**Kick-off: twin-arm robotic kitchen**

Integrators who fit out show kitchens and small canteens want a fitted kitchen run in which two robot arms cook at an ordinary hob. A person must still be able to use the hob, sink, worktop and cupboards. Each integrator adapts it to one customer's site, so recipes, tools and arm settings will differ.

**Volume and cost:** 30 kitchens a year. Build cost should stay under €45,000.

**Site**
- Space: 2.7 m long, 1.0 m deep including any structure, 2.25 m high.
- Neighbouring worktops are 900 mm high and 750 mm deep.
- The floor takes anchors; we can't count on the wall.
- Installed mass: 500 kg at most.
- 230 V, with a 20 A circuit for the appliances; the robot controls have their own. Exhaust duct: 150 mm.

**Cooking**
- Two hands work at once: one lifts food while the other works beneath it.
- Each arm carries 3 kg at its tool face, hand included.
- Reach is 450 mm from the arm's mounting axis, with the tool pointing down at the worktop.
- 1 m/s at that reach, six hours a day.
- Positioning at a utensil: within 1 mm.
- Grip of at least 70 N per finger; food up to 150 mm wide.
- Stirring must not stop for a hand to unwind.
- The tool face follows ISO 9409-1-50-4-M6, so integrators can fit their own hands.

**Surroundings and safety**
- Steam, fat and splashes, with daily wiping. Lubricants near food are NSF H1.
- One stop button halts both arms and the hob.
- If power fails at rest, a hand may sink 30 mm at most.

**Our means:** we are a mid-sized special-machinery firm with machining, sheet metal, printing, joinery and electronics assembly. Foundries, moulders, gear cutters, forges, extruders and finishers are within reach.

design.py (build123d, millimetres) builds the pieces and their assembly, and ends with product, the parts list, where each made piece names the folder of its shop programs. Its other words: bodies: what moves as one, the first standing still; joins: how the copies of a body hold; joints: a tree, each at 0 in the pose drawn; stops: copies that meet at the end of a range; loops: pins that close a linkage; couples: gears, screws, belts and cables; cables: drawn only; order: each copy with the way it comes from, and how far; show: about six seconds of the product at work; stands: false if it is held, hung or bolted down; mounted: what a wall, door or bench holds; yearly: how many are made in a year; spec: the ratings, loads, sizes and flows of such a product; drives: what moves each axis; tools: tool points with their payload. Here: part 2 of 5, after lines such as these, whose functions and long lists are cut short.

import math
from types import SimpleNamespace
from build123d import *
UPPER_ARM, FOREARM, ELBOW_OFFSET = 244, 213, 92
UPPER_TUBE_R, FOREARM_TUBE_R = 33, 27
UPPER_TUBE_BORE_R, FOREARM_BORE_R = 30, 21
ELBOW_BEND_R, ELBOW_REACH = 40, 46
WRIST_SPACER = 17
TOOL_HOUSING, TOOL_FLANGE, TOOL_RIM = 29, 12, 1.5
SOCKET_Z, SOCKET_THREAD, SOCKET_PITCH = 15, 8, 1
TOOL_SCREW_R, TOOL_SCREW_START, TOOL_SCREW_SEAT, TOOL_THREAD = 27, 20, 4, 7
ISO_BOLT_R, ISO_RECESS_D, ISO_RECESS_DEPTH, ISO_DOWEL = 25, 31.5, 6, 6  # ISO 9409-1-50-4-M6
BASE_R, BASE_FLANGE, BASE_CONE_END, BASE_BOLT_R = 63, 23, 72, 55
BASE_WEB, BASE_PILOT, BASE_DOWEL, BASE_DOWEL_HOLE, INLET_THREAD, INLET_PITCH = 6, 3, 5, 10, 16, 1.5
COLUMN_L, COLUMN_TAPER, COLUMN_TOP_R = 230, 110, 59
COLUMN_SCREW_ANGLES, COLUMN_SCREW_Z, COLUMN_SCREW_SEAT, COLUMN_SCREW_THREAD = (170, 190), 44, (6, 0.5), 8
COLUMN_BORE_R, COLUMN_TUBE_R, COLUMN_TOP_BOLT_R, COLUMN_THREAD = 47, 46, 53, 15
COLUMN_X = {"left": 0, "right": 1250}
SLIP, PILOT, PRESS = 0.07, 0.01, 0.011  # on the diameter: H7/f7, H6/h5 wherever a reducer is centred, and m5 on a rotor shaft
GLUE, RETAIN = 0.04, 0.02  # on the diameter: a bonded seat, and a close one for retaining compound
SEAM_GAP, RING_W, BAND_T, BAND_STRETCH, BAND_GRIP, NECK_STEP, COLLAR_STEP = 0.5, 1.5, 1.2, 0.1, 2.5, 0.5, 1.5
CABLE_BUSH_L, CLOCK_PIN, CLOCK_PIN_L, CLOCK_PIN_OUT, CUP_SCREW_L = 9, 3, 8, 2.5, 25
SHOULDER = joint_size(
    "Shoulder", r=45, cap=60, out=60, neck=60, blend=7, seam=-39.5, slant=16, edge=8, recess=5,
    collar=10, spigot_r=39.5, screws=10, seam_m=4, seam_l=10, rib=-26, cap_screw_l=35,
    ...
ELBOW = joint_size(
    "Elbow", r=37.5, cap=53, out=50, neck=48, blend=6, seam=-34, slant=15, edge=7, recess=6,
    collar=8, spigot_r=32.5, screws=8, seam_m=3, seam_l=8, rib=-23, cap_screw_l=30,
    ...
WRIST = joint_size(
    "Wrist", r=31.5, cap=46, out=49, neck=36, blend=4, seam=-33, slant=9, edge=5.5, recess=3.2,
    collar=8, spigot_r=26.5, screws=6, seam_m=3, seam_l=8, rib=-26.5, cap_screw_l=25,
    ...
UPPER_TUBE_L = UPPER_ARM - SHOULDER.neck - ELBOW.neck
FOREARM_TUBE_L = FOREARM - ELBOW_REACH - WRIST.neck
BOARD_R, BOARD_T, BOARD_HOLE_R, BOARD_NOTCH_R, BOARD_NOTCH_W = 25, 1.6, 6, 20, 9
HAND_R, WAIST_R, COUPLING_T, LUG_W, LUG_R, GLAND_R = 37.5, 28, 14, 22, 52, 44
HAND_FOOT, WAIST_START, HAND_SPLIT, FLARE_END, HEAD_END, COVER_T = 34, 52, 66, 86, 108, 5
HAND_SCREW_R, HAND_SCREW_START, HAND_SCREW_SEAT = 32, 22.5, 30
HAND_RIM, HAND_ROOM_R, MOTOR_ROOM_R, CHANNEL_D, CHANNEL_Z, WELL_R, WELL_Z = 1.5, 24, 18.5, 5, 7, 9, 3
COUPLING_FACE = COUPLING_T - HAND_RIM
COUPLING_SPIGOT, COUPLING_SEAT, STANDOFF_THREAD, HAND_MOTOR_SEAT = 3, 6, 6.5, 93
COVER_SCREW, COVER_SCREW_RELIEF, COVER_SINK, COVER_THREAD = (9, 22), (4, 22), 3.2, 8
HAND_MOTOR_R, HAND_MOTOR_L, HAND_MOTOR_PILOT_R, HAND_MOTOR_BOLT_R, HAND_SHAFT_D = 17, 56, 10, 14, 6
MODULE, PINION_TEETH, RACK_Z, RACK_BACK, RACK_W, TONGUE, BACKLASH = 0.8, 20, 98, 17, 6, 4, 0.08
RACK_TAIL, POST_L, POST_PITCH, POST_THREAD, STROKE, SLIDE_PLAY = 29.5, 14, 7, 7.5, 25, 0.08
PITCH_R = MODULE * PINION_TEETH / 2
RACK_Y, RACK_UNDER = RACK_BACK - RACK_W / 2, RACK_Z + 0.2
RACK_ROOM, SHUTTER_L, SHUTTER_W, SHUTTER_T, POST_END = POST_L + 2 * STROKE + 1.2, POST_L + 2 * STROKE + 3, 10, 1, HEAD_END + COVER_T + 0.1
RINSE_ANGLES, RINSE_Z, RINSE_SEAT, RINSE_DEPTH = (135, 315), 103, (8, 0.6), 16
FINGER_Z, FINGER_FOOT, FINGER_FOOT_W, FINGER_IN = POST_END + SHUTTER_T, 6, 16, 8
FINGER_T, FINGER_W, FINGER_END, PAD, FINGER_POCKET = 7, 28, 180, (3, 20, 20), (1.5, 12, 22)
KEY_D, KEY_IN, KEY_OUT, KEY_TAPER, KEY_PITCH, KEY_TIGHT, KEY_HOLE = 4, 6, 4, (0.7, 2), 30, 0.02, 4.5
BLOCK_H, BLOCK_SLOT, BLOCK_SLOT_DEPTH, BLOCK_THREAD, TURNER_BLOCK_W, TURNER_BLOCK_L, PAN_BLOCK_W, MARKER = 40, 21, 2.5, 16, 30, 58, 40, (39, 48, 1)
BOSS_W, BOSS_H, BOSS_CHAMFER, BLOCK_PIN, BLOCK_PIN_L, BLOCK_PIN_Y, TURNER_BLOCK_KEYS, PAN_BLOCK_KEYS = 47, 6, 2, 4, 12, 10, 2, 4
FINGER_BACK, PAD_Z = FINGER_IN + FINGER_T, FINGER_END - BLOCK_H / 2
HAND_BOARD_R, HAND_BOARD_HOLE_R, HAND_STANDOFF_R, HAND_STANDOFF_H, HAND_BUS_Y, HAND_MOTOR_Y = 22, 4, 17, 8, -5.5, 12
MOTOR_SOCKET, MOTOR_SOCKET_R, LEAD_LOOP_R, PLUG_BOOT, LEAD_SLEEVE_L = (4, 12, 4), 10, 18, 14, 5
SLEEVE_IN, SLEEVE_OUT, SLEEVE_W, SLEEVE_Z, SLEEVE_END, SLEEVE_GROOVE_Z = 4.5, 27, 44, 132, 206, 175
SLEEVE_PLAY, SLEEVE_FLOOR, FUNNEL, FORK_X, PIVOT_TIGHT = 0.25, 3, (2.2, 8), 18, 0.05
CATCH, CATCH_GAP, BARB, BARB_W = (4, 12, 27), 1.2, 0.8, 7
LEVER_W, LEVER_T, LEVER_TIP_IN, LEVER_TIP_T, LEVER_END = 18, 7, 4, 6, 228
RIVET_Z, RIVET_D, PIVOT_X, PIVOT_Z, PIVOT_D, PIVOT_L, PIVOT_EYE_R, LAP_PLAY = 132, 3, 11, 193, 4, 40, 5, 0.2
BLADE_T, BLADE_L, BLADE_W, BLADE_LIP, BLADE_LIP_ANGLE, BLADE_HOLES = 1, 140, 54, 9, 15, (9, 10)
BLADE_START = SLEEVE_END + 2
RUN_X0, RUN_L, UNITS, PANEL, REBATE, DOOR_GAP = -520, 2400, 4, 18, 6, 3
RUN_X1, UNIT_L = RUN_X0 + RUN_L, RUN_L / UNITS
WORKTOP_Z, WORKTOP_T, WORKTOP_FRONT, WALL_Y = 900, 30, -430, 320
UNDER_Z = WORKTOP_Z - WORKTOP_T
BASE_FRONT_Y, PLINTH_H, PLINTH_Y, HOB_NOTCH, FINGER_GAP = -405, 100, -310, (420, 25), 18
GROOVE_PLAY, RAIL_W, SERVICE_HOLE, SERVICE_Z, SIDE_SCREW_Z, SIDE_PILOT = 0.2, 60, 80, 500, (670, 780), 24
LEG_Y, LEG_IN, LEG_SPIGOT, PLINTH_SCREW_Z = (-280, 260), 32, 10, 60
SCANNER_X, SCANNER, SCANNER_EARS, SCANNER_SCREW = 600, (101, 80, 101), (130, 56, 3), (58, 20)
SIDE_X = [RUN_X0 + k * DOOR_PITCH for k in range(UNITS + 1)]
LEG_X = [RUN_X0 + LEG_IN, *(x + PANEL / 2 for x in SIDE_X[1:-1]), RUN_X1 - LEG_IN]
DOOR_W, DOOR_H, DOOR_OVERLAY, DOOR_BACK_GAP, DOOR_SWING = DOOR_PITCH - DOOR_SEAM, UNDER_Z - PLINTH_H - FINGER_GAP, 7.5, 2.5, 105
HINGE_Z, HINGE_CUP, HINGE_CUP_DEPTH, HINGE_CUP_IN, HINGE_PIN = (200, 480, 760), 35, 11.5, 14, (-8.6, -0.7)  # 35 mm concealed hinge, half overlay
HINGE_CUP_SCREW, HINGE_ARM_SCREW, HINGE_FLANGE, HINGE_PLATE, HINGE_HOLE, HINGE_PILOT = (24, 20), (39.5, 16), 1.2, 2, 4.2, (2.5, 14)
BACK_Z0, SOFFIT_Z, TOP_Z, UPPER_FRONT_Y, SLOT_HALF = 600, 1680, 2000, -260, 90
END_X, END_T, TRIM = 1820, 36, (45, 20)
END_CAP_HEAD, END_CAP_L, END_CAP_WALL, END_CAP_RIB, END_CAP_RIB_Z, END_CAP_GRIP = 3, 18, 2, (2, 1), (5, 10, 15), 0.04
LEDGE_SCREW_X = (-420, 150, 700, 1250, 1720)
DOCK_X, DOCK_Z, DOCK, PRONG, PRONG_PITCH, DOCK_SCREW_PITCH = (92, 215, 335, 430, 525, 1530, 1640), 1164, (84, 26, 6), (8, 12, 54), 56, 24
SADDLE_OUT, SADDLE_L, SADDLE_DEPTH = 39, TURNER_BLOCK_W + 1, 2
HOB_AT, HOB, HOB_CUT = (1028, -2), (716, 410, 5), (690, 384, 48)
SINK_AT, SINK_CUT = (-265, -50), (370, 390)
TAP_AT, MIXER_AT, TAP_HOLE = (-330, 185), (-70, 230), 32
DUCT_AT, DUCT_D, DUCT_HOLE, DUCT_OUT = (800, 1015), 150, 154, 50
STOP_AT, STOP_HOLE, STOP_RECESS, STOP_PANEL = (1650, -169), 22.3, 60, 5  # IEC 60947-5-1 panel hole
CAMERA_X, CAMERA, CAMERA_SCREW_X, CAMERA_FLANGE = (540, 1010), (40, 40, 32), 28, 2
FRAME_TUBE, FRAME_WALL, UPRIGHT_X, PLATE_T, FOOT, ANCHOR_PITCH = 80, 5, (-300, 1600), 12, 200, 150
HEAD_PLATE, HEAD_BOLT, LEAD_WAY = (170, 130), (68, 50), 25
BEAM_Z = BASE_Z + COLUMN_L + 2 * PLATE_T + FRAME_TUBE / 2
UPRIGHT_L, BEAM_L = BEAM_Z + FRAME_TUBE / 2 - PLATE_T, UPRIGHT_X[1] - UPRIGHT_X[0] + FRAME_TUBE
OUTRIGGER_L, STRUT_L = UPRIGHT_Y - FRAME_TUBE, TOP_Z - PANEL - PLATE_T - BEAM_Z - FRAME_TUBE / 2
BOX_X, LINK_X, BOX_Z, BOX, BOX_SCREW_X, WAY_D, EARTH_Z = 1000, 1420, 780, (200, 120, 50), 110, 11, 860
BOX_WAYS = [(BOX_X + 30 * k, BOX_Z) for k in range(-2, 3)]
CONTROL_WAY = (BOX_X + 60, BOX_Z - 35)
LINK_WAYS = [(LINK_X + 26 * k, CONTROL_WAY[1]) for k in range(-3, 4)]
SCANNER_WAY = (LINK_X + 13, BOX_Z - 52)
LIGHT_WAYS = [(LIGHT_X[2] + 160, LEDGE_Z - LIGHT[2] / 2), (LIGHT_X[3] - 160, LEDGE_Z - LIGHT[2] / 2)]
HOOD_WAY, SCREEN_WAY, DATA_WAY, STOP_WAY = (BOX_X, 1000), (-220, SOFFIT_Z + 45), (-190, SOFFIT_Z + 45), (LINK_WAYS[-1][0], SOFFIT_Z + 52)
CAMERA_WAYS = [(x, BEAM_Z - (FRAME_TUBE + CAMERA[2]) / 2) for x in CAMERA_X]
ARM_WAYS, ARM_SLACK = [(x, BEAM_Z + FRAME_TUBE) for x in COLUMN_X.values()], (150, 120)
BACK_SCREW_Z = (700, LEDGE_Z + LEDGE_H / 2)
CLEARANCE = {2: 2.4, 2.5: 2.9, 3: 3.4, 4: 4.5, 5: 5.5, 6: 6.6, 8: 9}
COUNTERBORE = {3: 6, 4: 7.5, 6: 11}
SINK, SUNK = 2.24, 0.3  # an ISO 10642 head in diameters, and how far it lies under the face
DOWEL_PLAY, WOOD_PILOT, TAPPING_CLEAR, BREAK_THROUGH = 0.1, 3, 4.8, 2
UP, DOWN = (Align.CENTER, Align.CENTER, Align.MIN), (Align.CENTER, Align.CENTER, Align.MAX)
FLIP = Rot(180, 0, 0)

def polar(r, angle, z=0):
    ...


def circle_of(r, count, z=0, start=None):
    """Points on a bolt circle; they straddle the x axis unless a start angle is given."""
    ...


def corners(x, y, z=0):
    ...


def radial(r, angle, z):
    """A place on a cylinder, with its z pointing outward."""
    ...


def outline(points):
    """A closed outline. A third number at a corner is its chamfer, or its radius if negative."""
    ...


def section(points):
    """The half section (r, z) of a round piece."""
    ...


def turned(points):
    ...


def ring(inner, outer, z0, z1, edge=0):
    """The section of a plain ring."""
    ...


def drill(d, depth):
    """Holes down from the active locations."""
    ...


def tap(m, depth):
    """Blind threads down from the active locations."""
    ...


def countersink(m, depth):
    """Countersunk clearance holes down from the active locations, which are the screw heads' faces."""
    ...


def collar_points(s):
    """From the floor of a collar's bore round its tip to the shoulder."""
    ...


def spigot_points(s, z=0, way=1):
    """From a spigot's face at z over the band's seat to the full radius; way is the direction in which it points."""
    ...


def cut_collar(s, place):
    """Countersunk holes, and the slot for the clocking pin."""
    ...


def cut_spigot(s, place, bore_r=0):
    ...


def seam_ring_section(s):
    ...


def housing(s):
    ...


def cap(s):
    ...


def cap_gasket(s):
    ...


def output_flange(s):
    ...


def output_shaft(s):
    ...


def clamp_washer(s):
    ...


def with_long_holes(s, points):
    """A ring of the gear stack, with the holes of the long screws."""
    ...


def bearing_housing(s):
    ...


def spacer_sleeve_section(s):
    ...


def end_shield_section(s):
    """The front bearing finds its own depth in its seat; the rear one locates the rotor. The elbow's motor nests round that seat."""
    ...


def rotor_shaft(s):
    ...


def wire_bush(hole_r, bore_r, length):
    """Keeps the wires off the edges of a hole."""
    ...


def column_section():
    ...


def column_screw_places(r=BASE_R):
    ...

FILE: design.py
def make_column():
    with BuildPart() as piece:
        revolve(section(column_section()), Axis.Z)
        with Locations(*[Pos(p) * FLIP for p in circle_of(BASE_BOLT_R, 4)]):
            tap(6, COLUMN_THREAD)
        with Locations(Pos(BASE_BOLT_R, 0, 0) * FLIP):
            drill(BASE_DOWEL + DOWEL_PLAY, BASE_DOWEL_HOLE)
        with Locations(*circle_of(COLUMN_TOP_BOLT_R, 6, COLUMN_L)):
            tap(6, COLUMN_THREAD)
        with Locations(*column_screw_places()):
            drill(*COLUMN_SCREW_SEAT)
            tap(3, COLUMN_SCREW_THREAD)
    return piece.part


def tube_outside(first, second, length, r):
    """A link tube with a spigot at z = 0 and another at -length, each flaring from the tube."""
    flare = lambda s: s.collar + SEAM_GAP + BAND_GRIP + 1
    return [*spigot_points(second, -length, -1), (second.r, flare(second) - length), (r, flare(second) - length + second.r - r, -5),
            (r, -flare(first) - first.r + r, -5), (first.r, -flare(first)), *spigot_points(first)[::-1]]


def upper_arm_tube_section():
    end, step = ELBOW.spigot_r - 6, 20 - UPPER_TUBE_L
    return [(end, -UPPER_TUBE_L, 0.5), *tube_outside(SHOULDER, ELBOW, UPPER_TUBE_L, UPPER_TUBE_R), (UPPER_TUBE_BORE_R, 0, 0.5), (UPPER_TUBE_BORE_R, step), (end, step)]


def make_upper_arm_tube():
    with BuildPart() as piece:
        revolve(section(upper_arm_tube_section()), Axis.Z)
        cut_spigot(SHOULDER, Pos(), UPPER_TUBE_BORE_R)
        cut_spigot(ELBOW, Pos(0, 0, -UPPER_TUBE_L) * FLIP)
    return piece.part


def forearm_tube_section():
    return [(FOREARM_BORE_R, -FOREARM_TUBE_L, 0.5), *tube_outside(WRIST, WRIST, FOREARM_TUBE_L, FOREARM_TUBE_R), (FOREARM_BORE_R, 0, 0.5)]


def make_forearm_tube():
    with BuildPart() as piece:
        revolve(section(forearm_tube_section()), Axis.Z)
        cut_spigot(WRIST, Pos())
        cut_spigot(WRIST, Pos(0, 0, -FOREARM_TUBE_L) * FLIP)
    return piece.part


# The elbow bend's origin is where the elbow's axis (z) crosses the forearm's (x).
BEND_IN = Pos(0, 0, ELBOW.out - ELBOW_OFFSET)
BEND_OUT = Location(Plane((ELBOW_REACH, 0, 0), x_dir=(0, 0, -1), z_dir=(-1, 0, 0)))


def bend_place(share):
    """A place on the bend's centre line, from 0 at the elbow joint to 1 at the forearm, with z along the line."""
    return Pos(ELBOW_BEND_R, 0, -ELBOW_BEND_R) * Rot(0, 90 * share, 0) * Pos(-ELBOW_BEND_R, 0, 0)


def bend_body(radii, past_in=0, past_out=0):
    """A quarter bend through circles of these radii, with straight ends that run past the two shoulders."""
    last = len(radii) - 1
    with BuildPart(mode=Mode.PRIVATE) as body:
        loft([bend_place(k / last) * Face(Wire.make_circle(r)) for k, r in enumerate(radii)])
        with Locations(bend_place(0)):
            Cylinder(radii[0], ELBOW_OFFSET - ELBOW.out - ELBOW_BEND_R + past_in, align=DOWN)
        with Locations(bend_place(1)):
            Cylinder(radii[-1], ELBOW_REACH - ELBOW_BEND_R + past_out, align=UP)
    return body.part


BEND_SKIN = (37, 36.8, 36, 34.7, 33.3, 32, 31.2, 31)
BEND_ROOM = (ELBOW.neck_bore_r, 30.6, 31, 30.4, 29, 27, 24.8, WRIST.neck_bore_r)


def make_elbow_bend():
    with BuildPart() as piece:
        add(bend_body(BEND_SKIN))
        add(bend_body(BEND_ROOM, 1, 1), mode=Mode.SUBTRACT)
        for s, place in ((ELBOW, BEND_IN), (WRIST, BEND_OUT)):
            add(place * turned(collar_points(s)))
            cut_collar(s, place)
    return piece.part


def wrist_spacer_section():
    s = WRIST
    return [(FOREARM_BORE_R, 0), *collar_points(s), (s.r, 0), *spigot_points(s, WRIST_SPACER)[::-1], (FOREARM_BORE_R, WRIST_SPACER, 0.5)]


def make_wrist_spacer():
    with BuildPart() as piece:
        revolve(section(wrist_spacer_section()), Axis.Z)
        cut_collar(WRIST, Pos())
        cut_spigot(WRIST, Pos(0, 0, WRIST_SPACER))
    return piece.part


def tool_housing_section():
    s, pilot, face = WRIST, WRIST.r - TOOL_RIM - SLIP / 2, TOOL_HOUSING + TOOL_RIM
    return [(s.neck_bore_r, 0), *collar_points(s), (s.r, 0), (s.r, TOOL_HOUSING), (pilot, TOOL_HOUSING), (pilot, face, 0.4), (s.neck_bore_r, face, 0.3)]


def make_tool_housing():
    with BuildPart() as piece:
        revolve(section(tool_housing_section()), Axis.Z)
        cut_collar(WRIST, Pos())
        with Locations(*circle_of(TOOL_SCREW_R, 4, TOOL_HOUSING + TOOL_RIM, TOOL_SCREW_START)):
            tap(3, TOOL_THREAD)
        with Locations(radial(WRIST.r, 90, SOCKET_Z)):
            drill(SOCKET_THREAD, 9)
    return piece.part


def tool_flange_section():
    back = TOOL_RIM - TOOL_FLANGE
    return [(0, back), (WRIST.r - TOOL_RIM, back), (WRIST.r - TOOL_RIM, 0.1 - TOOL_FLANGE, 0.3), (WRIST.r, 0.1 - TOOL_FLANGE), (WRIST.r, 0, 0.6), (ISO_RECESS_D / 2, 0, 0.5),
            (ISO_RECESS_D / 2, -ISO_RECESS_DEPTH), (0, -ISO_RECESS_DEPTH)]


def make_tool_flange():
    """The face at z = 0 is ISO 9409-1-50-4-M6."""
    with BuildPart() as piece:
        revolve(section(tool_flange_section()), Axis.Z)
        with Locations(*circle_of(ISO_BOLT_R, 4)):
            drill(6, TOOL_FLANGE)
        with Locations((0, -ISO_BOLT_R, 0)):
            drill(ISO_DOWEL, TOOL_FLANGE)
        with Locations(*circle_of(TOOL_SCREW_R, 4, 0, TOOL_SCREW_START)):
            drill(COUNTERBORE[3], TOOL_SCREW_SEAT)
            drill(CLEARANCE[3], TOOL_FLANGE)
    return piece.part


def make_tool_converter():
    return turned(ring(0, 17, -8, 0, 0.5))


def make_tool_socket():
    return turned([(0, -9), (SOCKET_THREAD / 2, -9, 0.5), (SOCKET_THREAD / 2, 0), (5.5, 0), (5.5, 2), (4, 2), (4, 7, 0.4), (0, 7)])


def make_tool_plug():
    """Angled M8 plug: z is the socket's axis, the lead leaves toward -x."""
    with BuildPart() as piece:
        revolve(section([(4, 2.5), (5, 2.5, 0.3), (5, 9), (4.5, 9), (4.5, GLAND_R - WRIST.r + 4, -2), (0, GLAND_R - WRIST.r + 4), (0, 7), (4, 7)]), Axis.Z)
        with Locations(Pos(0, 0, GLAND_R - WRIST.r) * Rot(0, -90, 0)):
            Cone(3.8, 3, PLUG_BOOT, align=UP)
    return piece.part


# ================================================================ the made pieces of the three joints
def make_shoulder_housing():
    return housing(SHOULDER)


def make_shoulder_cap():
    return cap(SHOULDER)


def make_shoulder_cap_gasket():
    return cap_gasket(SHOULDER)


def make_shoulder_output_flange():
    return output_flange(SHOULDER)


def make_shoulder_output_shaft():
    return output_shaft(SHOULDER)


def make_shoulder_clamp_washer():
    return clamp_washer(SHOULDER)


def make_shoulder_bearing_housing():
    return bearing_housing(SHOULDER)


def make_shoulder_spacer_sleeve():
    return with_long_holes(SHOULDER, spacer_sleeve_section(SHOULDER))


def make_shoulder_end_shield():
    return with_long_holes(SHOULDER, end_shield_section(SHOULDER))


def make_shoulder_rotor_shaft():
    return rotor_shaft(SHOULDER)


def make_shoulder_seam_ring():
    return turned(seam_ring_section(SHOULDER))


def make_elbow_housing():
    return housing(ELBOW)


def make_elbow_cap():
    return cap(ELBOW)


def make_elbow_cap_gasket():
    return cap_gasket(ELBOW)


def make_elbow_output_flange():
    return output_flange(ELBOW)


def make_elbow_output_shaft():
    return output_shaft(ELBOW)


def make_elbow_clamp_washer():
    return clamp_washer(ELBOW)


def make_elbow_bearing_housing():
    return bearing_housing(ELBOW)


def make_elbow_spacer_sleeve():
    return with_long_holes(ELBOW, spacer_sleeve_section(ELBOW))


def make_elbow_end_shield():
    return with_long_holes(ELBOW, end_shield_section(ELBOW))


def make_elbow_rotor_shaft():
    return rotor_shaft(ELBOW)


def make_elbow_seam_ring():
    return turned(seam_ring_section(ELBOW))


def make_wrist_housing():
    return housing(WRIST)


def make_wrist_cap():
    return cap(WRIST)


def make_wrist_cap_gasket():
    return cap_gasket(WRIST)


def make_wrist_output_flange():
    return output_flange(WRIST)


def make_wrist_output_shaft():
    return output_shaft(WRIST)


def make_wrist_clamp_washer():
    return clamp_washer(WRIST)


def make_wrist_bearing_housing():
    return bearing_housing(WRIST)


def make_wrist_spacer_sleeve():
    return with_long_holes(WRIST, spacer_sleeve_section(WRIST))


def make_wrist_end_shield():
    return with_long_holes(WRIST, end_shield_section(WRIST))


def make_wrist_rotor_shaft():
    return rotor_shaft(WRIST)


def make_wrist_seam_ring():
    return turned(seam_ring_section(WRIST))


# ================================================================ gripper
def coupling_outline():
    with BuildSketch(mode=Mode.PRIVATE) as sketch:
        Circle(HAND_R)
        with Locations((0, LUG_R / 2)):
            RectangleRounded(LUG_W, LUG_R, 6)
        fillet([v for v in sketch.vertices() if abs(math.hypot(v.X, v.Y) - HAND_R) < 0.01 and v.Y > 1], 6)
    return sketch.sketch


GLAND = Pos(-LUG_W / 2, GLAND_R, CHANNEL_Z) * Rot(0, -90, 0)


def make_coupling():
    with BuildPart() as piece:
        extrude(coupling_outline(), amount=COUPLING_T)
        revolve(section([(0, -COUPLING_SPIGOT), ((ISO_RECESS_D - SLIP) / 2, -COUPLING_SPIGOT, 0.5), ((ISO_RECESS_D - SLIP) / 2, 0), (0, 0)]), Axis.Z)
        with Locations((0, 0, COUPLING_T)):
            drill(2 * (HAND_R - HAND_RIM), HAND_RIM)
            drill(2 * WELL_R, COUPLING_T - WELL_Z)
        with Locations(*circle_of(ISO_BOLT_R, 4, COUPLING_FACE)):
            drill(COUNTERBORE[6], COUPLING_FACE - COUPLING_SEAT)
            drill(CLEARANCE[6], COUPLING_FACE)
        with Locations((0, -ISO_BOLT_R, COUPLING_FACE)):
            drill(ISO_DOWEL + DOWEL_PLAY, COUPLING_FACE)
        with Locations(*circle_of(HAND_SCREW_R, 4, COUPLING_FACE, HAND_SCREW_START)):
            drill(4, COUPLING_FACE)
        with Locations(*circle_of(HAND_STANDOFF_R, 2, COUPLING_FACE, 0)):
            tap(2.5, STANDOFF_THREAD)
        with Locations(radial(LUG_R, 90, CHANNEL_Z)):
            drill(CHANNEL_D, LUG_R - WELL_R + 1)
        with Locations(GLAND):
            drill(CHANNEL_D, LUG_W / 2)
    return piece.part


def make_status_lamp():
    return turned([(0, -3), (CHANNEL_D / 2 - GLUE / 2, -3), (CHANNEL_D / 2 - GLUE / 2, 0), (3.5, 0), (3.5, 1.6, -1.2), (0, 1.6)])


def make_lead_sleeve():
    """Moulded-on end of the gripper's lead."""
    return turned([(0, LEAD_SLEEVE_L), (2.8, LEAD_SLEEVE_L), (3.5, 0), (CHANNEL_D / 2 - GLUE / 2, 0), (CHANNEL_D / 2 - GLUE / 2, -3), (0, -3)])


def gripper_body_section():
    pilot, shoulder = HAND_R - HAND_RIM - SLIP / 2, COUPLING_T + 0.1
    return [(HAND_ROOM_R, COUPLING_FACE, 0.5), (pilot, COUPLING_FACE, 0.4), (pilot, shoulder), (HAND_R, shoulder), (HAND_R, HAND_FOOT, -8), (WAIST_R, WAIST_START, -20), (WAIST_R, HAND_SPLIT),
            (MOTOR_ROOM_R + 1.5 - SLIP / 2, HAND_SPLIT), (MOTOR_ROOM_R + 1.5 - SLIP / 2, HAND_SPLIT + 2, 0.4), (MOTOR_ROOM_R, HAND_SPLIT + 2), (MOTOR_ROOM_R, HAND_FOOT), (HAND_ROOM_R, HAND_FOOT)]


def make_gripper_body():
    with BuildPart() as piece:
        revolve(section(gripper_body_section()), Axis.Z)
        with Locations(*circle_of(HAND_SCREW_R, 4, HAND_SCREW_SEAT, HAND_SCREW_START)):
            Cylinder(COUNTERBORE[4] / 2, HAND_SPLIT, align=UP, mode=Mode.SUBTRACT)
            drill(CLEARANCE[4], HAND_SCREW_SEAT)
        with Locations(*corners(*COVER_SCREW, HAND_SPLIT)):
            tap(3, COVER_THREAD)
    return piece.part


def gripper_head_section():
    return [(MOTOR_ROOM_R + 1.5, HAND_SPLIT, 0.3), (WAIST_R, HAND_SPLIT), (WAIST_R, HAND_SPLIT + 5, -14), (HAND_R, FLARE_END + 2, -14), (HAND_R, HEAD_END), (HAND_MOTOR_PILOT_R, HEAD_END),
            (HAND_MOTOR_PILOT_R, FLARE_END, 0.4), (MOTOR_ROOM_R + 1.5, FLARE_END)]


def rack_room_outline():
    with BuildSketch(mode=Mode.PRIVATE) as sketch:
        RectangleRounded(RACK_ROOM, 2 * RACK_BACK, RACK_W / 2)
    return sketch.sketch


def rack_grooves_outline():
    with BuildSketch(mode=Mode.PRIVATE) as sketch:
        with Locations((0, RACK_Y), (0, -RACK_Y)):
            SlotOverall(RACK_ROOM, RACK_W)
    return sketch.sketch


def rinse_places(r=HAND_R):
    return [radial(r, a, RINSE_Z) for a in RINSE_ANGLES]


def make_gripper_head():
    """The racks run in NSF H1 grease in a closed, hard-anodised room. Two screws shut the ports through which it is rinsed and greased again."""
    with BuildPart() as piece:
        revolve(section(gripper_head_section()), Axis.Z)
        extrude(Plane.XY.offset(RACK_Z) * rack_room_outline(), amount=HEAD_END - RACK_Z, mode=Mode.SUBTRACT)
        extrude(Plane.XY.offset(RACK_Z) * rack_grooves_outline(), amount=-TONGUE, mode=Mode.SUBTRACT)
        with Locations(*circle_of(HAND_MOTOR_BOLT_R, 2, RACK_Z, 0)):
            drill(COUNTERBORE[3], RACK_Z - HAND_MOTOR_SEAT)
            drill(CLEARANCE[3], RACK_Z - FLARE_END)
        with Locations(*rinse_places()):
            drill(*RINSE_SEAT)
            drill(4, RINSE_DEPTH)
        with Locations(*corners(*COVER_SCREW, HEAD_END)):
            drill(CLEARANCE[3], HEAD_END - HAND_SPLIT)
        with Locations(*[Pos(p) * FLIP for p in corners(*COVER_SCREW, HAND_SPLIT)]):
            drill(*COVER_SCREW_RELIEF)
    return piece.part


def make_gripper_cover():
    """The ends of its two slots stop the racks."""
    with BuildPart() as piece:
        Cylinder(HAND_R, COVER_T, align=UP)
        chamfer(piece.edges().group_by(Axis.Z)[-1], 1)
        with BuildSketch():
            with Locations((STROKE / 2, RACK_Y), (-STROKE / 2, -RACK_Y)):
                SlotOverall(POST_L + STROKE, RACK_W + 0.2)
        extrude(amount=COVER_T, mode=Mode.SUBTRACT)
        with Locations(*corners(*COVER_SCREW, COVER_T)):
            drill(COUNTERBORE[3], COVER_SINK)
            drill(CLEARANCE[3], COVER_T)
    return piece.part


def shutter_outline():
    with BuildSketch(mode=Mode.PRIVATE) as sketch:
        with Locations((0, RACK_Y)):
            SlotOverall(SHUTTER_L, SHUTTER_W)
        with Locations(*post_holes(0)):
            Circle(CLEARANCE[3] / 2, mode=Mode.SUBTRACT)
    return sketch.sketch


def make_slot_shutter():
    """Travels with its finger, and covers the slot under it over the whole stroke."""
    with BuildPart() as piece:
        extrude(shutter_outline(), amount=SHUTTER_T)
    return piece.part


def make_gripper_motor():
    with BuildPart() as piece:
        revolve(section([(0, -HAND_MOTOR_L), (HAND_MOTOR_R, -HAND_MOTOR_L, 1), (HAND_MOTOR_R, 0, 0.4), (HAND_MOTOR_PILOT_R - SLIP / 2, 0), (HAND_MOTOR_PILOT_R - SLIP / 2, 2, 0.3),
                         (HAND_SHAFT_D / 2 + 0.02, 2), (HAND_SHAFT_D / 2 + 0.02, -8), (0, -8)]), Axis.Z)
        with Locations(*circle_of(HAND_MOTOR_BOLT_R, 2, 0, 0)):
            drill(3, 7)
        with Locations((MOTOR_SOCKET_R, 0, -HAND_MOTOR_L)):
            Box(*MOTOR_SOCKET, align=UP, mode=Mode.SUBTRACT)
    return piece.part


def make_gripper_motor_shaft():
    with BuildPart() as piece:
        revolve(section(ring(0, (HAND_SHAFT_D - 0.01) / 2, -7.95, 20, 0.3)), Axis.Z)
        with Locations((HAND_SHAFT_D / 2 - 0.5, 0, 3)):
            Box(1, HAND_SHAFT_D, 20, align=(Align.MIN, Align.CENTER, Align.MIN), mode=Mode.SUBTRACT)
    return piece.part


PINION_Z, PINION_W, PINION_HUB, PINION_HUB_R = RACK_Z + 0.5, 9, 7, 6.5


def pinion_section():
    return [(HAND_SHAFT_D / 2, -PINION_HUB, 0.3), (PINION_HUB_R, -PINION_HUB, 0.3), (PINION_HUB_R, 0), (PITCH_R + MODULE, 0), (PITCH_R + MODULE, PINION_W), (HAND_SHAFT_D / 2, PINION_W, 0.3)]


def tooth_gap():
    """One involute gap about the x axis."""
    base, root, tip = PITCH_R * math.cos(math.radians(20)), PITCH_R - 1.25 * MODULE, PITCH_R + 1.1 * MODULE
    involute = lambda r: math.degrees(math.tan(a := math.acos(base / r)) - a)
    half = lambda r: 90 / PINION_TEETH + math.degrees(BACKLASH / 2 / PITCH_R) + involute(r) - involute(PITCH_R)
    radii = [base + (tip - base) * k / 5 for k in range(6)]
    with BuildSketch(mode=Mode.PRIVATE) as gap:
        with BuildLine():
            flanks = [Spline(*[polar(r, side * half(r)) for r in radii]) for side in (1, -1)]
            Polyline(flanks[0] @ 0, polar(root, half(base)), polar(root, -half(base)), flanks[1] @ 0)
            Polyline(flanks[0] @ 1, (tip + 1, 0), flanks[1] @ 1)
        make_face()
    return gap.sketch


def make_pinion():
    with BuildPart() as piece:
        revolve(section(pinion_section()), Axis.Z)
        extrude([Rot(0, 0, 360 * (k + 0.5) / PINION_TEETH) * tooth_gap().face() for k in range(PINION_TEETH)], amount=PINION_W, dir=(0, 0, 1), mode=Mode.SUBTRACT)
        with Locations(radial(PINION_HUB_R, 0, -PINION_HUB / 2)):
            drill(4, PINION_HUB_R - 1)
    return piece.part


RACK_GAPS = [k * math.pi * MODULE for k in range(-11, 3)]


def rack_blank():
    """Drawn with the gripper shut, on the +y side of the pinion."""
    back, side, tips, end = RACK_BACK - SLIDE_PLAY / 2, RACK_W - SLIDE_PLAY, PITCH_R - MODULE, POST_L / 2
    with BuildPart(mode=Mode.PRIVATE) as piece:
        extrude(Plane.XY.offset(RACK_UNDER) * outline([(-RACK_TAIL, tips), (end, tips), (end, back, -2.8), (-RACK_TAIL, back)]), amount=HEAD_END - RACK_UNDER - SLIDE_PLAY)
        extrude(Plane.XY.offset(RACK_UNDER) * outline([(-RACK_TAIL, back - side), (end, back - side, -2.8), (end, back, -2.8), (-RACK_TAIL, back)]), amount=RACK_Z - TONGUE - RACK_UNDER)
        with BuildSketch(Plane.XY.offset(HEAD_END - SLIDE_PLAY)):
            with Locations((0, RACK_Y)):
                SlotOverall(POST_L - 0.02, side - 0.02)
        extrude(amount=POST_END - HEAD_END + SLIDE_PLAY)
    return piece.part


def post_holes(z):
    return [(side * POST_PITCH / 2, RACK_Y, z) for side in (1, -1)]


def make_rack():
    slope, half = math.tan(math.radians(20)), math.pi * MODULE / 4 + BACKLASH / 2
    gap = outline([(side * (half - slope * depth * MODULE), PITCH_R + depth * MODULE) for side, depth in ((-1, -1.1), (1, -1.1), (1, 1.25), (-1, 1.25))])
    with BuildPart() as piece:
        add(rack_blank())
        extrude([Pos(x, 0, RACK_Z) * gap.face() for x in RACK_GAPS], amount=HEAD_END - RACK_Z, dir=(0, 0, 1), mode=Mode.SUBTRACT)
        with Locations(*post_holes(POST_END)):
            tap(3, POST_THREAD)
    return piece.part


def finger_foot():
    with BuildPart(mode=Mode.PRIVATE) as foot:
        with Locations((-POST_L / 2, RACK_Y + SHUTTER_W / 2, FINGER_Z)):
            Box(POST_L / 2 + FINGER_IN + FINGER_T, FINGER_FOOT_W, FINGER_FOOT, align=(Align.MIN, Align.MAX, Align.MIN))
        with Locations(*post_holes(FINGER_Z + FINGER_FOOT)):
            drill(CLEARANCE[3], FINGER_FOOT)
    return foot.part


def key_places():
    return [Pos(FINGER_IN, 0, PAD_Z + side * KEY_PITCH / 2) * Rot(0, -90, 0) for side in (1, -1)]


def finger_pocket_outline():
    with BuildSketch(mode=Mode.PRIVATE) as sketch:
        RectangleRounded(FINGER_POCKET[2], FINGER_POCKET[1], 2.2)
    return sketch.sketch


def make_finger():
    """Its two pins key it to a grip block; the catch of a tong sleeve snaps into the pocket in its back."""
    half, side = FINGER_W / 2, RACK_Y + SHUTTER_W / 2
    with BuildPart() as piece:
        extrude(Plane.YZ.offset(FINGER_IN) * outline([(-half, FINGER_Z + 2), (side - FINGER_FOOT_W, FINGER_Z), (side, FINGER_Z), (side, FINGER_Z + 10), (half, FINGER_Z + 22, -20),
                                                      (half, FINGER_END, -3), (-half, FINGER_END, -3)]), amount=FINGER_T)
        add(finger_foot())
        extrude(radial(FINGER_BACK, 0, PAD_Z) * finger_pocket_outline(), amount=-FINGER_POCKET[0], mode=Mode.SUBTRACT)
        with Locations(*key_places()):
            drill(KEY_D - KEY_TIGHT, FINGER_T)
    return piece.part


def key_pin_section():
    r = KEY_D / 2
    return [(0, -KEY_IN), (r, -KEY_IN, 0.3), (r, KEY_OUT - KEY_TAPER[1]), (r - KEY_TAPER[0], KEY_OUT), (0, KEY_OUT)]


def make_key_pin():
    return turned(key_pin_section())


def pad_outline():
    with BuildSketch(mode=Mode.PRIVATE) as sketch:
        RectangleRounded(PAD[2], PAD[1], 2)
    return sketch.sketch


def make_finger_pad():
    with BuildPart() as piece:
        extrude(pad_outline(), amount=PAD[0])
    return piece.part


def blade_holes():
    """(y, z) on the lever's tip."""
    return [(y * BLADE_HOLES[0] / 2, BLADE_START + 5 + k * BLADE_HOLES[1]) for y in (1, -1) for k in (0, 1)]


def across(x, z, y):
    """A place on one of the tongs' pins, with its z along +y."""
    return Pos(x, y, z) * Rot(-90, 0, 0)


def make_tong_sleeve():
    """Open toward the pad. The groove in its back takes a dock's prong, which holds it while the finger goes in or is pulled out with some 25 N."""
    half, wall, mouth = SLEEVE_W / 2, FINGER_BACK + SLEEVE_PLAY, Pos(FINGER_IN + FINGER_T / 2, 0, SLEEVE_Z)
    way_t, way_w, edge = FINGER_T + 2 * SLEEVE_PLAY, FINGER_W + 2 * SLEEVE_PLAY, PAD_Z + FINGER_POCKET[2] / 2
    seat, top, bottom = TURNER_BLOCK_W / 2, SLEEVE_GROOVE_Z, SLEEVE_GROOVE_Z + PRONG[1] + 2 * SLEEVE_PLAY
    groove = [(-half, top - SADDLE_DEPTH), (-seat - SADDLE_DEPTH, top - SADDLE_DEPTH), (-seat, top), (seat, top), (seat + SADDLE_DEPTH, top - SADDLE_DEPTH), (half, top - SADDLE_DEPTH), (half, bottom), (-half, bottom)]
    barb = [(wall, edge - 5), (wall, edge + SLEEVE_PLAY), (FINGER_BACK - BARB, edge - BARB), (FINGER_BACK - BARB, edge - 2)]
    with BuildPart() as piece:
        extrude(Plane.YZ.offset(SLEEVE_IN) * outline([(-half, SLEEVE_Z, -2), (half, SLEEVE_Z, -2), (half, SLEEVE_END, -6), (-half, SLEEVE_END, -6)]), amount=SLEEVE_OUT - SLEEVE_IN)
        extrude(Plane.YZ.offset(BOSS_W / 2) * outline(groove), amount=SLEEVE_OUT, mode=Mode.SUBTRACT)
        loft([mouth * Face.make_rect(way_t + 2 * FUNNEL[0], way_w + 2 * FUNNEL[0]), mouth * Pos(0, 0, FUNNEL[1]) * Face.make_rect(way_t, way_w)], mode=Mode.SUBTRACT)
        with Locations(mouth):
            Box(way_t, way_w, FINGER_END - SLEEVE_Z, align=UP, mode=Mode.SUBTRACT)
        with Locations((FINGER_IN, 0, SLEEVE_Z)):
            for width, end in ((PAD[1], PAD_Z + PAD[2] / 2), (KEY_D, PAD_Z + (KEY_PITCH + KEY_D) / 2)):
                Box(FINGER_IN, width + 2 * SLEEVE_PLAY, end + 2 * SLEEVE_PLAY - SLEEVE_Z, align=UP, mode=Mode.SUBTRACT)
        with Locations((wall, 0, edge + 1 - CATCH[2])):
            Box(CATCH[0] + CATCH_GAP, CATCH[1] + 2 * CATCH_GAP, CATCH[2] + CATCH_GAP, align=(Align.MIN, Align.CENTER, Align.MIN), mode=Mode.SUBTRACT)
            Box(*CATCH, align=(Align.MIN, Align.CENTER, Align.MIN))
        extrude(Plane.XZ * outline(barb), amount=BARB_W / 2, both=True)
        with Locations((0, 0, SLEEVE_END)):
            Box(2 * FORK_X, LEVER_W + 2 * SLEEVE_PLAY, SLEEVE_END - FINGER_END - SLEEVE_FLOOR, align=DOWN, mode=Mode.SUBTRACT)
        with Locations(across(PIVOT_X, PIVOT_Z, half)):
            drill(PIVOT_D - PIVOT_TIGHT, SLEEVE_W)
    return piece.part


def lever_outline():
    half, eye, tip = LEVER_T / 2, PIVOT_X + PIVOT_EYE_R, LEVER_TIP_IN + LEVER_TIP_T
    return outline([(-half, RIVET_Z - half, -3), (half, RIVET_Z - half, -3), (half, PIVOT_Z - 8.5, -3.2), (eye, PIVOT_Z - 5, -4), (eye, PIVOT_Z + 5, -4), (tip, PIVOT_Z + 9, -3.2),
                    (tip, LEVER_END), (LEVER_TIP_IN, LEVER_END), (LEVER_TIP_IN, PIVOT_Z + 7, -4), (-half, PIVOT_Z - 4, -6)])


def make_tong_lever():
    """Its arm is half as wide as its tip, so that the two lap between the pads."""
    with BuildPart() as piece:
        extrude(Plane.XZ * lever_outline(), amount=LEVER_W / 2, both=True)
        with Locations((0, LAP_PLAY / 2, LEVER_END)):
            Box(2 * LEVER_TIP_IN, LEVER_W, LEVER_END, align=(Align.CENTER, Align.MAX, Align.MAX), mode=Mode.SUBTRACT)
        for x, z, d in ((0, RIVET_Z, RIVET_D), (PIVOT_X, PIVOT_Z, PIVOT_D)):
            with Locations(across(x, z, LEVER_W / 2)):
                drill(d + DOWEL_PLAY, LEVER_W)
        with Locations(*[Pos(LEVER_TIP_IN + LEVER_TIP_T, y, z) * Rot(0, 90, 0) for y, z in blade_holes()]):
            drill(3, LEVER_TIP_T)
    return piece.part


def lever_angle(opening):
    """How far a lever has swung out when each finger is so far open."""
    length = math.hypot(PIVOT_X, PIVOT_Z - RIVET_Z)
    return math.degrees(math.asin((PIVOT_X + opening) / length) - math.asin(PIVOT_X / length))


BLADE_BEND_R, BLADE_K = 4, 0.5

BLADE_BEND_L = math.radians(BLADE_LIP_ANGLE) * (BLADE_BEND_R + BLADE_K * BLADE_T)
BLADE_FLAT = BLADE_L - BLADE_LIP - BLADE_BEND_L


def blade_outline():
    """The flat blank; x runs from the root to the tip."""
    root, half, full = LEVER_W / 2, BLADE_W / 2, BLADE_FLAT - 14
    with BuildSketch(mode=Mode.PRIVATE) as sketch:
        add(outline([(0, -root, -2), (38, -root, -60), (full, -half, -30), (BLADE_L, -half, -7), (BLADE_L, half, -7), (full, half, -30), (38, root, -60), (0, root, -2)]))
        with Locations(*[Pos(101, 7.6 * k) * Rot(0, 0, 5.5 * k) for k in (-2, -1, 0, 1, 2)]):
            SlotOverall(42, 3.4, mode=Mode.SUBTRACT)
        with Locations(*[(z - BLADE_START, y) for y, z in blade_holes()]):
            Circle(CLEARANCE[3] / 2, mode=Mode.SUBTRACT)
    return sketch.sketch


def make_tong_blade():
    pivot = Axis((BLADE_FLAT, 0, BLADE_T + BLADE_BEND_R), (0, -1, 0))
    with BuildPart() as lip:
        extrude(blade_outline(), amount=BLADE_T)
        split(bisect_by=Plane.YZ.offset(BLADE_FLAT + BLADE_BEND_L), keep=Keep.TOP)
    with BuildPart() as piece:
        extrude(blade_outline(), amount=BLADE_T)
        split(bisect_by=Plane.YZ.offset(BLADE_FLAT), keep=Keep.BOTTOM)
        revolve(piece.faces().sort_by(Axis.X)[-1], pivot, BLADE_LIP_ANGLE)
        add((Pos(-BLADE_BEND_L, 0, 0) * lip.part).rotate(pivot, BLADE_LIP_ANGLE))
    return piece.part


def gripper_board_outline():
    with BuildSketch(mode=Mode.PRIVATE) as sketch:
        Circle(HAND_BOARD_R)
        Circle(HAND_BOARD_HOLE_R, mode=Mode.SUBTRACT)
    return sketch.sketch


def make_gripper_board():
    with BuildPart() as piece:
        extrude(gripper_board_outline(), amount=BOARD_T)
        with Locations(*circle_of(HAND_STANDOFF_R, 2, BOARD_T, 0)):
            drill(2.7, BOARD_T)
    return piece.part


def key_holes(width, count):
    return [radial(width / 2, a, BLOCK_H / 2) * Pos(p) for a in (0, 180) for p in circle_of(KEY_PITCH / 2, count, start=0)]


def grip_block(width, length, recess, keys):
    """The pads close in its two recesses, and the fingers' pins in the holes beside them. The utensil or vessel is screwed to the face at z = 0."""
    with BuildPart(mode=Mode.PRIVATE) as piece:
        Box(width, length, BLOCK_H, align=UP)
        fillet(piece.edges().filter_by(Axis.Z), 2)
        with BuildSketch(*[radial(width / 2, a, BLOCK_H / 2) for a in (0, 180)]):
            RectangleRounded(BLOCK_SLOT, recess, 2.2)
        extrude(amount=-BLOCK_SLOT_DEPTH, mode=Mode.SUBTRACT)
        with Locations(*key_holes(width, keys)):
            drill(KEY_D + DOWEL_PLAY, KEY_HOLE)
        with Locations(FLIP):
            tap(6, BLOCK_THREAD)
    return piece.part


def make_turner_block():
    """Its shoulders stand in the saddles of a dock's prongs, and its chamfered boss finds the gap between them."""
    half, end = BOSS_W / 2, TURNER_BLOCK_L / 2
    with BuildPart() as piece:
        add(grip_block(TURNER_BLOCK_W, TURNER_BLOCK_L, 2 * TURNER_BLOCK_L, TURNER_BLOCK_KEYS))
        for side in (1, -1):
            rebate = [(side * y, z) for y, z in ((half - BOSS_CHAMFER, 0), (end, 0), (end, BOSS_H), (half, BOSS_H), (half, BOSS_CHAMFER))]
            extrude(Plane.YZ * outline(rebate), amount=TURNER_BLOCK_W, both=True, mode=Mode.SUBTRACT)
    return piece.part


def make_pan_block():
    """A hand takes it from above, or from the side to pour and where it stands under a column. A dowel beside the screw keeps the vessel from turning on it."""
    with BuildPart() as piece:
        add(grip_block(PAN_BLOCK_W, PAN_BLOCK_W, BLOCK_SLOT, PAN_BLOCK_KEYS))
        with Locations(Pos(0, BLOCK_PIN_Y, 0) * FLIP):
            drill(BLOCK_PIN, BLOCK_PIN_L / 2 + 1)
    return piece.part


def marker_outline():
    with BuildSketch(mode=Mode.PRIVATE) as sketch:
        RectangleRounded(*MARKER[:2], 2)
    return sketch.sketch


def make_marker_plate():
    """The cameras find a grip block by this plate."""
    with BuildPart() as piece:
        extrude(marker_outline(), amount=MARKER[2])
    return piece.part


TURNER_HANDLE, TURNER_STEM, TURNER_BLADE, TURNER_W, TURNER_CRANK, TURNER_T = 48, 64, 128, 62, 14, 3


def make_turner_handle():
    return turned([(0, -14), (3, -14, 0.5), (3, 0), (7.5, 0), (7.5, TURNER_HANDLE, 1), (0, TURNER_HANDLE)])


def make_turner_stem():
    return turned(ring(0, 4.5, TURNER_HANDLE, TURNER_HANDLE + TURNER_STEM))


def make_turner_blade():
    """z runs down the blade, which is cranked toward +x."""
    half, lean = TURNER_W / 2, math.tan(math.radians(TURNER_CRANK))
    with BuildPart() as piece:
        with BuildSketch(Plane.YZ):
            add(outline([(-7, 0), (7, 0), (half - 7, 14, -14), (half, TURNER_BLADE, -18), (-half, TURNER_BLADE, -18), (7 - half, 14, -14)]))
            with Locations(*[Pos(9.5 * k, 72) * Rot(0, 0, 90 - 1.2 * k) for k in (-2, -1, 0, 1, 2)]):
                SlotOverall(70, 4.2, mode=Mode.SUBTRACT)
        extrude(amount=TURNER_BLADE, both=True)
        back = [(-5, 0), (-15, 30), (-15 + lean * (TURNER_BLADE - 30) * 1.6, TURNER_BLADE)]
        front = [(back[2][0] + 1, TURNER_BLADE), (back[1][0] + TURNER_T, 31, -20), (5, 0)]
        extrude(Plane.XZ * outline([back[0], (*back[1], -23), back[2], *front]), amount=TURNER_W, both=True, mode=Mode.INTERSECT)
    return piece.part


# ================================================================ frame, behind the back panel and above the soffit
def box_tube(length, w=FRAME_TUBE, h=FRAME_TUBE, wall=FRAME_WALL):
    """Along x, about its middle."""
    with BuildPart(mode=Mode.PRIVATE) as tube:
        with BuildSketch(Plane.YZ):
            RectangleRounded(w, h, wall + 1)
            RectangleRounded(w - 2 * wall, h - 2 * wall, 1, mode=Mode.SUBTRACT)
        extrude(amount=length / 2, both=True)
    return tube.part


def end_cap(w=FRAME_TUBE, h=FRAME_TUBE, wall=FRAME_WALL):
    """Knocked into a box tube; its head covers the sawn edges at z = 0. The ribs are drawn as they sit"""
    (rib_h, rib_t), bore_w, bore_h = END_CAP_RIB, w - 2 * wall, h - 2 * wall
    with BuildPart() as piece:
        with BuildSketch():
            RectangleRounded(w, h, wall + 1)
        extrude(amount=END_CAP_HEAD)
        fillet(piece.edges().group_by(Axis.Z)[-1], END_CAP_HEAD / 2)
        Box(bore_w - 2 * rib_h, bore_h - 2 * rib_h, END_CAP_L, align=DOWN)
        with BuildSketch(*[Plane.XY.offset(-z) for z in END_CAP_RIB_Z]):
            RectangleRounded(bore_w + END_CAP_GRIP, bore_h + END_CAP_GRIP, rib_h)
        extrude(amount=-rib_t)
        Box(bore_w - 2 * (rib_h + END_CAP_WALL), bore_h - 2 * (rib_h + END_CAP_WALL), END_CAP_L, align=DOWN, mode=Mode.SUBTRACT)
    return piece.part


def upright_holes():
    """For the back panel, and in the side for the earth lug."""
    along = lambda z: z - PLATE_T - UPRIGHT_L / 2
    return [*(Pos(along(z), 0, FRAME_TUBE / 2) for z in BACK_SCREW_Z), Pos(along(EARTH_Z), FRAME_TUBE / 2, 0) * Rot(-90, 0, 0)]


def make_upright():
    with BuildPart() as piece:
        add(box_tube(UPRIGHT_L))
        with Locations(*upright_holes()):
            drill(5, FRAME_WALL)
    return piece.part


def make_strut():
    """Stands on the beam and carries the wall unit."""
    return box_tube(STRUT_L)


def make_outrigger():
    return box_tube(OUTRIGGER_L)


def beam_holes():
    return [(x - sum(UPRIGHT_X) / 2, 0, FRAME_TUBE / 2) for x in COLUMN_X.values()]


def camera_screws(x, z):
    return [Pos(x + side * CAMERA_SCREW_X, 0, z) * FLIP for side in (1, -1)]


def camera_holes():
    return [place for x in CAMERA_X for place in camera_screws(x - sum(UPRIGHT_X) / 2, -FRAME_TUBE / 2)]


def make_beam():
    with BuildPart() as piece:
        add(box_tube(BEAM_L))
        with Locations(*beam_holes()):
            drill(LEAD_WAY, FRAME_TUBE)
        with Locations(*camera_holes()):
            drill(5, FRAME_WALL)
    return piece.part


def make_beam_bush():
    """Guards an arm's lead in each wall of the beam, and lets its plug through."""
    return wire_bush(LEAD_WAY / 2, LEAD_WAY / 2 - 1.5, CABLE_BUSH_L)


def foot_plate_outline():
    with BuildSketch(mode=Mode.PRIVATE) as sketch:
        RectangleRounded(FOOT, FOOT, 8)
        with GridLocations(ANCHOR_PITCH, ANCHOR_PITCH, 2, 2):
            Circle(7, mode=Mode.SUBTRACT)
    return sketch.sketch


def make_foot_plate():
    with BuildPart() as piece:
        extrude(foot_plate_outline(), amount=PLATE_T)
    return piece.part


def head_plate_outline():
    with BuildSketch(mode=Mode.PRIVATE) as sketch:
        RectangleRounded(*HEAD_PLATE, 10)
        Circle(LEAD_WAY / 2 + 5, mode=Mode.SUBTRACT)
    return sketch.sketch


def make_beam_pad():
    with BuildPart() as piece:
        extrude(head_plate_outline(), amount=PLATE_T)
        with Locations(*corners(*HEAD_BOLT, PLATE_T)):
            drill(8, PLATE_T)
    return piece.part


def make_head_plate():
    with BuildPart() as piece:
        extrude(head_plate_outline(), amount=PLATE_T)
        with Locations(*corners(*HEAD_BOLT, PLATE_T)):
            drill(CLEARANCE[8], PLATE_T)
        with Locations(*circle_of(COLUMN_TOP_BOLT_R, 6, PLATE_T - SUNK)):
            countersink(6, PLATE_T)
    return piece.part


# ================================================================ cabinets: each panel lies on z = 0 with its rebates up
def panel(length, width, thickness=PANEL, rebates=()):
    """rebates: (x0, y0, x1, y1) of each."""
    with BuildPart(mode=Mode.PRIVATE) as piece:
        Box(length, width, thickness, align=Align.MIN)
        for x0, y0, x1, y1 in rebates:
            with Locations((x0, y0, thickness - REBATE)):
                Box(x1 - x0, y1 - y0, REBATE, align=Align.MIN, mode=Mode.SUBTRACT)
    return piece.part


def make_worktop():
    """Its x and y are the kitchen's."""
    with BuildPart() as piece:
        with BuildSketch():
            with Locations((RUN_X0, WORKTOP_FRONT)):
                Rectangle(RUN_L, WALL_Y - WORKTOP_FRONT, align=Align.MIN)
            for at, size in ((HOB_AT, HOB_CUT[:2]), (SINK_AT, SINK_CUT)):
                with Locations(at):
                    RectangleRounded(*size, 10, mode=Mode.SUBTRACT)
            with Locations(TAP_AT, MIXER_AT):
                Circle(TAP_HOLE / 2 + 1.5, mode=Mode.SUBTRACT)
        extrude(amount=WORKTOP_T)
    return piece.part


DOOR_BACK_Y, UPPER_Y = BASE_FRONT_Y + PANEL, UPPER_FRONT_Y + PANEL - REBATE
SIDE_FRONT_Y = DOOR_BACK_Y + DOOR_BACK_GAP
INNER_L, UPPER_D, UPPER_H = RUN_L - 2 * (PANEL - REBATE), WALL_Y + PANEL - UPPER_Y, TOP_Z - SOFFIT_Z


def side_pilots():
    return [(DOOR_BACK_Y + HINGE_ARM_SCREW[0], z + side * HINGE_ARM_SCREW[1], PANEL) for z in HINGE_Z for side in (1, -1)]


def edge_pilots():
    return [Pos(WALL_Y, z, PANEL / 2) * Rot(0, 90, 0) for z in SIDE_SCREW_Z]


def make_base_side():
    """Its x and y are the kitchen's y and z. It is housed in the bottom, the back and the two rails."""
    half, depth, foot, seat = HOB_NOTCH[0] / 2, HOB_NOTCH[1], PLINTH_H + PANEL - REBATE, UNDER_Z - PANEL + REBATE
    rear, front = WALL_Y - RAIL_W - 8, SIDE_FRONT_Y + RAIL_W + 8
    with BuildPart() as piece:
        extrude(outline([(SIDE_FRONT_Y, foot), (WALL_Y, foot), (WALL_Y, seat), (rear, seat, -7), (rear, UNDER_Z), (half, UNDER_Z), (half, UNDER_Z - depth, -7),
                         (-half, UNDER_Z - depth, -7), (-half, UNDER_Z), (front, UNDER_Z), (front, seat, -7), (SIDE_FRONT_Y, seat)]), amount=PANEL)
        with Locations(*side_pilots()):
            drill(*HINGE_PILOT)
        with Locations(*edge_pilots()):
            drill(WOOD_PILOT, SIDE_PILOT)
    return piece.part


def housed_panel(width):
    """Runs past all the base units, with a groove for each side."""
    return panel(RUN_L, width, rebates=[(x - RUN_X0 - GROOVE_PLAY / 2, 0, x - RUN_X0 + PANEL + GROOVE_PLAY / 2, width) for x in SIDE_X])


def leg_holes():
    return [(x - RUN_X0, y - SIDE_FRONT_Y, PANEL) for y in LEG_Y for x in LEG_X]


def make_base_bottom():
    with BuildPart() as piece:
        add(housed_panel(WALL_Y + PANEL - REBATE - SIDE_FRONT_Y))
        with Locations(*leg_holes()):
            drill(LEG_SPIGOT, PANEL)
    return piece.part


def make_base_back():
    """Pipes, the mains and the controllers' leads come in through its four holes. The last one keeps clear of an upright."""
    with BuildPart() as piece:
        add(housed_panel(BACK_Z0 - PLINTH_H - PANEL))
        with Locations(*[((k + 0.5) * UNIT_L - 80 * (k == UNITS - 1), SERVICE_Z - PLINTH_H - PANEL, PANEL) for k in range(UNITS)]):
            drill(SERVICE_HOLE, PANEL)
    return piece.part


def make_base_rail():
    return housed_panel(RAIL_W)


def make_cabinet_leg():
    """Stands on z = 0; the plinth is screwed to its lug."""
    spigot, reach = LEG_SPIGOT / 2 + 0.02, LEG_Y[0] - PLINTH_Y
    with BuildPart() as piece:
        revolve(section([(0, 0), (24, 0), (24, 8), (18, 14), (18, 40), (15, 40), (15, PLINTH_H - 4), (28, PLINTH_H - 4), (28, PLINTH_H), (spigot, PLINTH_H),
                         (spigot, PLINTH_H + LEG_SPIGOT, 1), (0, PLINTH_H + LEG_SPIGOT)]), Axis.Z)
        with Locations(radial(reach, -90, PLINTH_SCREW_Z)):
            Box(24, 16, reach, align=DOWN)
            drill(WOOD_PILOT, SIDE_PILOT)
    return piece.part


def door_holes():
    """The hinges' cups, and the pilot holes beside them."""
    inner_face = DOOR_W - DOOR_OVERLAY
    return ([(inner_face - HINGE_CUP_IN, z - PLINTH_H, PANEL) for z in HINGE_Z],
            [(inner_face - HINGE_CUP_SCREW[1], z - PLINTH_H + side * HINGE_CUP_SCREW[0], PANEL) for z in HINGE_Z for side in (1, -1)])


def make_base_door():
    cups, pilots = door_holes()
    with BuildPart() as piece:
        add(panel(DOOR_W, DOOR_H))
        with Locations(*cups):
            drill(HINGE_CUP, HINGE_CUP_DEPTH + 1)
        with Locations(*pilots):
            drill(*HINGE_PILOT)
    return piece.part


def plinth_holes():
    return [(x - RUN_X0, PLINTH_SCREW_Z - DOOR_GAP, PANEL) for x in LEG_X]


def make_plinth():
    """Hangs on the legs, clear of a wet floor."""
    with BuildPart() as piece:
        add(panel(RUN_L, PLINTH_H - 2 * DOOR_GAP))
        with Locations(*plinth_holes()):
            drill(TAPPING_CLEAR, PANEL)
        with Locations((SCANNER_X - RUN_X0, PLINTH_H / 2 - DOOR_GAP, PANEL)):
            drill(WAY_D, PANEL)
            with Locations(*corners(*SCANNER_SCREW)):
                drill(WOOD_PILOT, PANEL)
    return piece.part


def back_panel_holes():
    """For the screws into the frame, the ledge and the inner sides."""
    return [[(x - RUN_X0, z - BACK_Z0) for x in columns for z in rows] for columns, rows in ((UPRIGHT_X, BACK_SCREW_Z), (LEDGE_SCREW_X, BACK_SCREW_Z[1:]), (LEG_X[1:-1], SIDE_SCREW_Z))]


def supply_holes():
    """The ways for the leads, and the pilot holes for the two boxes."""
    return ([(x - RUN_X0, z - BACK_Z0) for x, z in (*LIGHT_WAYS, HOOD_WAY, *BOX_WAYS, CONTROL_WAY, *LINK_WAYS, SCANNER_WAY)],
            [(x + side * BOX_SCREW_X - RUN_X0, BOX_Z - BACK_Z0) for x in (BOX_X, LINK_X) for side in (1, -1)])


def make_back_panel():
    frame, ledge, sides = back_panel_holes()
    with BuildPart() as piece:
        add(panel(RUN_L, SOFFIT_Z - BACK_Z0))
        with Locations(*[(*p, PANEL - SUNK) for p in frame]):
            countersink(5, PANEL)
        for holes, d in zip((ledge + sides, *supply_holes()), (CLEARANCE[4], WAY_D, WOOD_PILOT)):
            with Locations(*[(*p, PANEL) for p in holes]):
                drill(d, PANEL)
        with Locations((DUCT_AT[0] - RUN_X0, DUCT_AT[1] - BACK_Z0, PANEL)):
            drill(DUCT_HOLE, PANEL)
    return piece.part


def make_end_panel():
    return panel(WALL_Y - UPPER_FRONT_Y - TRIM[1], SOFFIT_Z - WORKTOP_Z, END_T)


def make_end_trim():
    return panel(SOFFIT_Z - WORKTOP_Z, *TRIM)


def make_upper_side():
    return panel(UPPER_D, UPPER_H, rebates=[(0, 0, UPPER_D, PANEL), (0, UPPER_H - PANEL, UPPER_D, UPPER_H)])


def top_holes():
    """Wide enough for the welded frame's tolerance."""
    return [(at + x - RUN_X0 - PANEL + REBATE, y - UPPER_Y, PANEL) for at in UPRIGHT_X for x, y, _ in corners(*HEAD_BOLT)]


def make_upper_top():
    with BuildPart() as piece:
        add(panel(INNER_L, UPPER_D))
        with Locations(*top_holes()):
            drill(WAY_D, PANEL)
    return piece.part


UPPER_BACK_H = UPPER_H - 2 * PANEL
UPPER_BACK_WAYS = [(x - RUN_X0 - PANEL, z - SOFFIT_Z - PANEL, PANEL) for x, z in (SCREEN_WAY, DATA_WAY, *ARM_WAYS, *CAMERA_WAYS, STOP_WAY)]


def make_upper_back():
    """Two notches pass the frame's outriggers."""
    half, top = FRAME_TUBE / 2 + 8, BEAM_Z + FRAME_TUBE / 2 + 8 - SOFFIT_Z - PANEL
    notches = [corner for x in UPRIGHT_X for u in [x - RUN_X0 - PANEL] for corner in ((u - half, 0), (u - half, top, -7), (u + half, top, -7), (u + half, 0))]
    with BuildPart() as piece:
        extrude(outline([(0, 0), *notches, (RUN_L - 2 * PANEL, 0), (RUN_L - 2 * PANEL, UPPER_BACK_H), (0, UPPER_BACK_H)]), amount=PANEL)
        with Locations(*UPPER_BACK_WAYS):
            drill(WAY_D, PANEL)
    return piece.part


def make_rear_soffit():
    return panel(INNER_L, WALL_Y + PANEL - SLOT_HALF)


BRACKET_Y, INNER_X = UPPER_FRONT_Y - 2, RUN_X0 + PANEL - REBATE
SOFFIT_STOP = (STOP_AT[0] - INNER_X, -SLOT_HALF - STOP_AT[1])
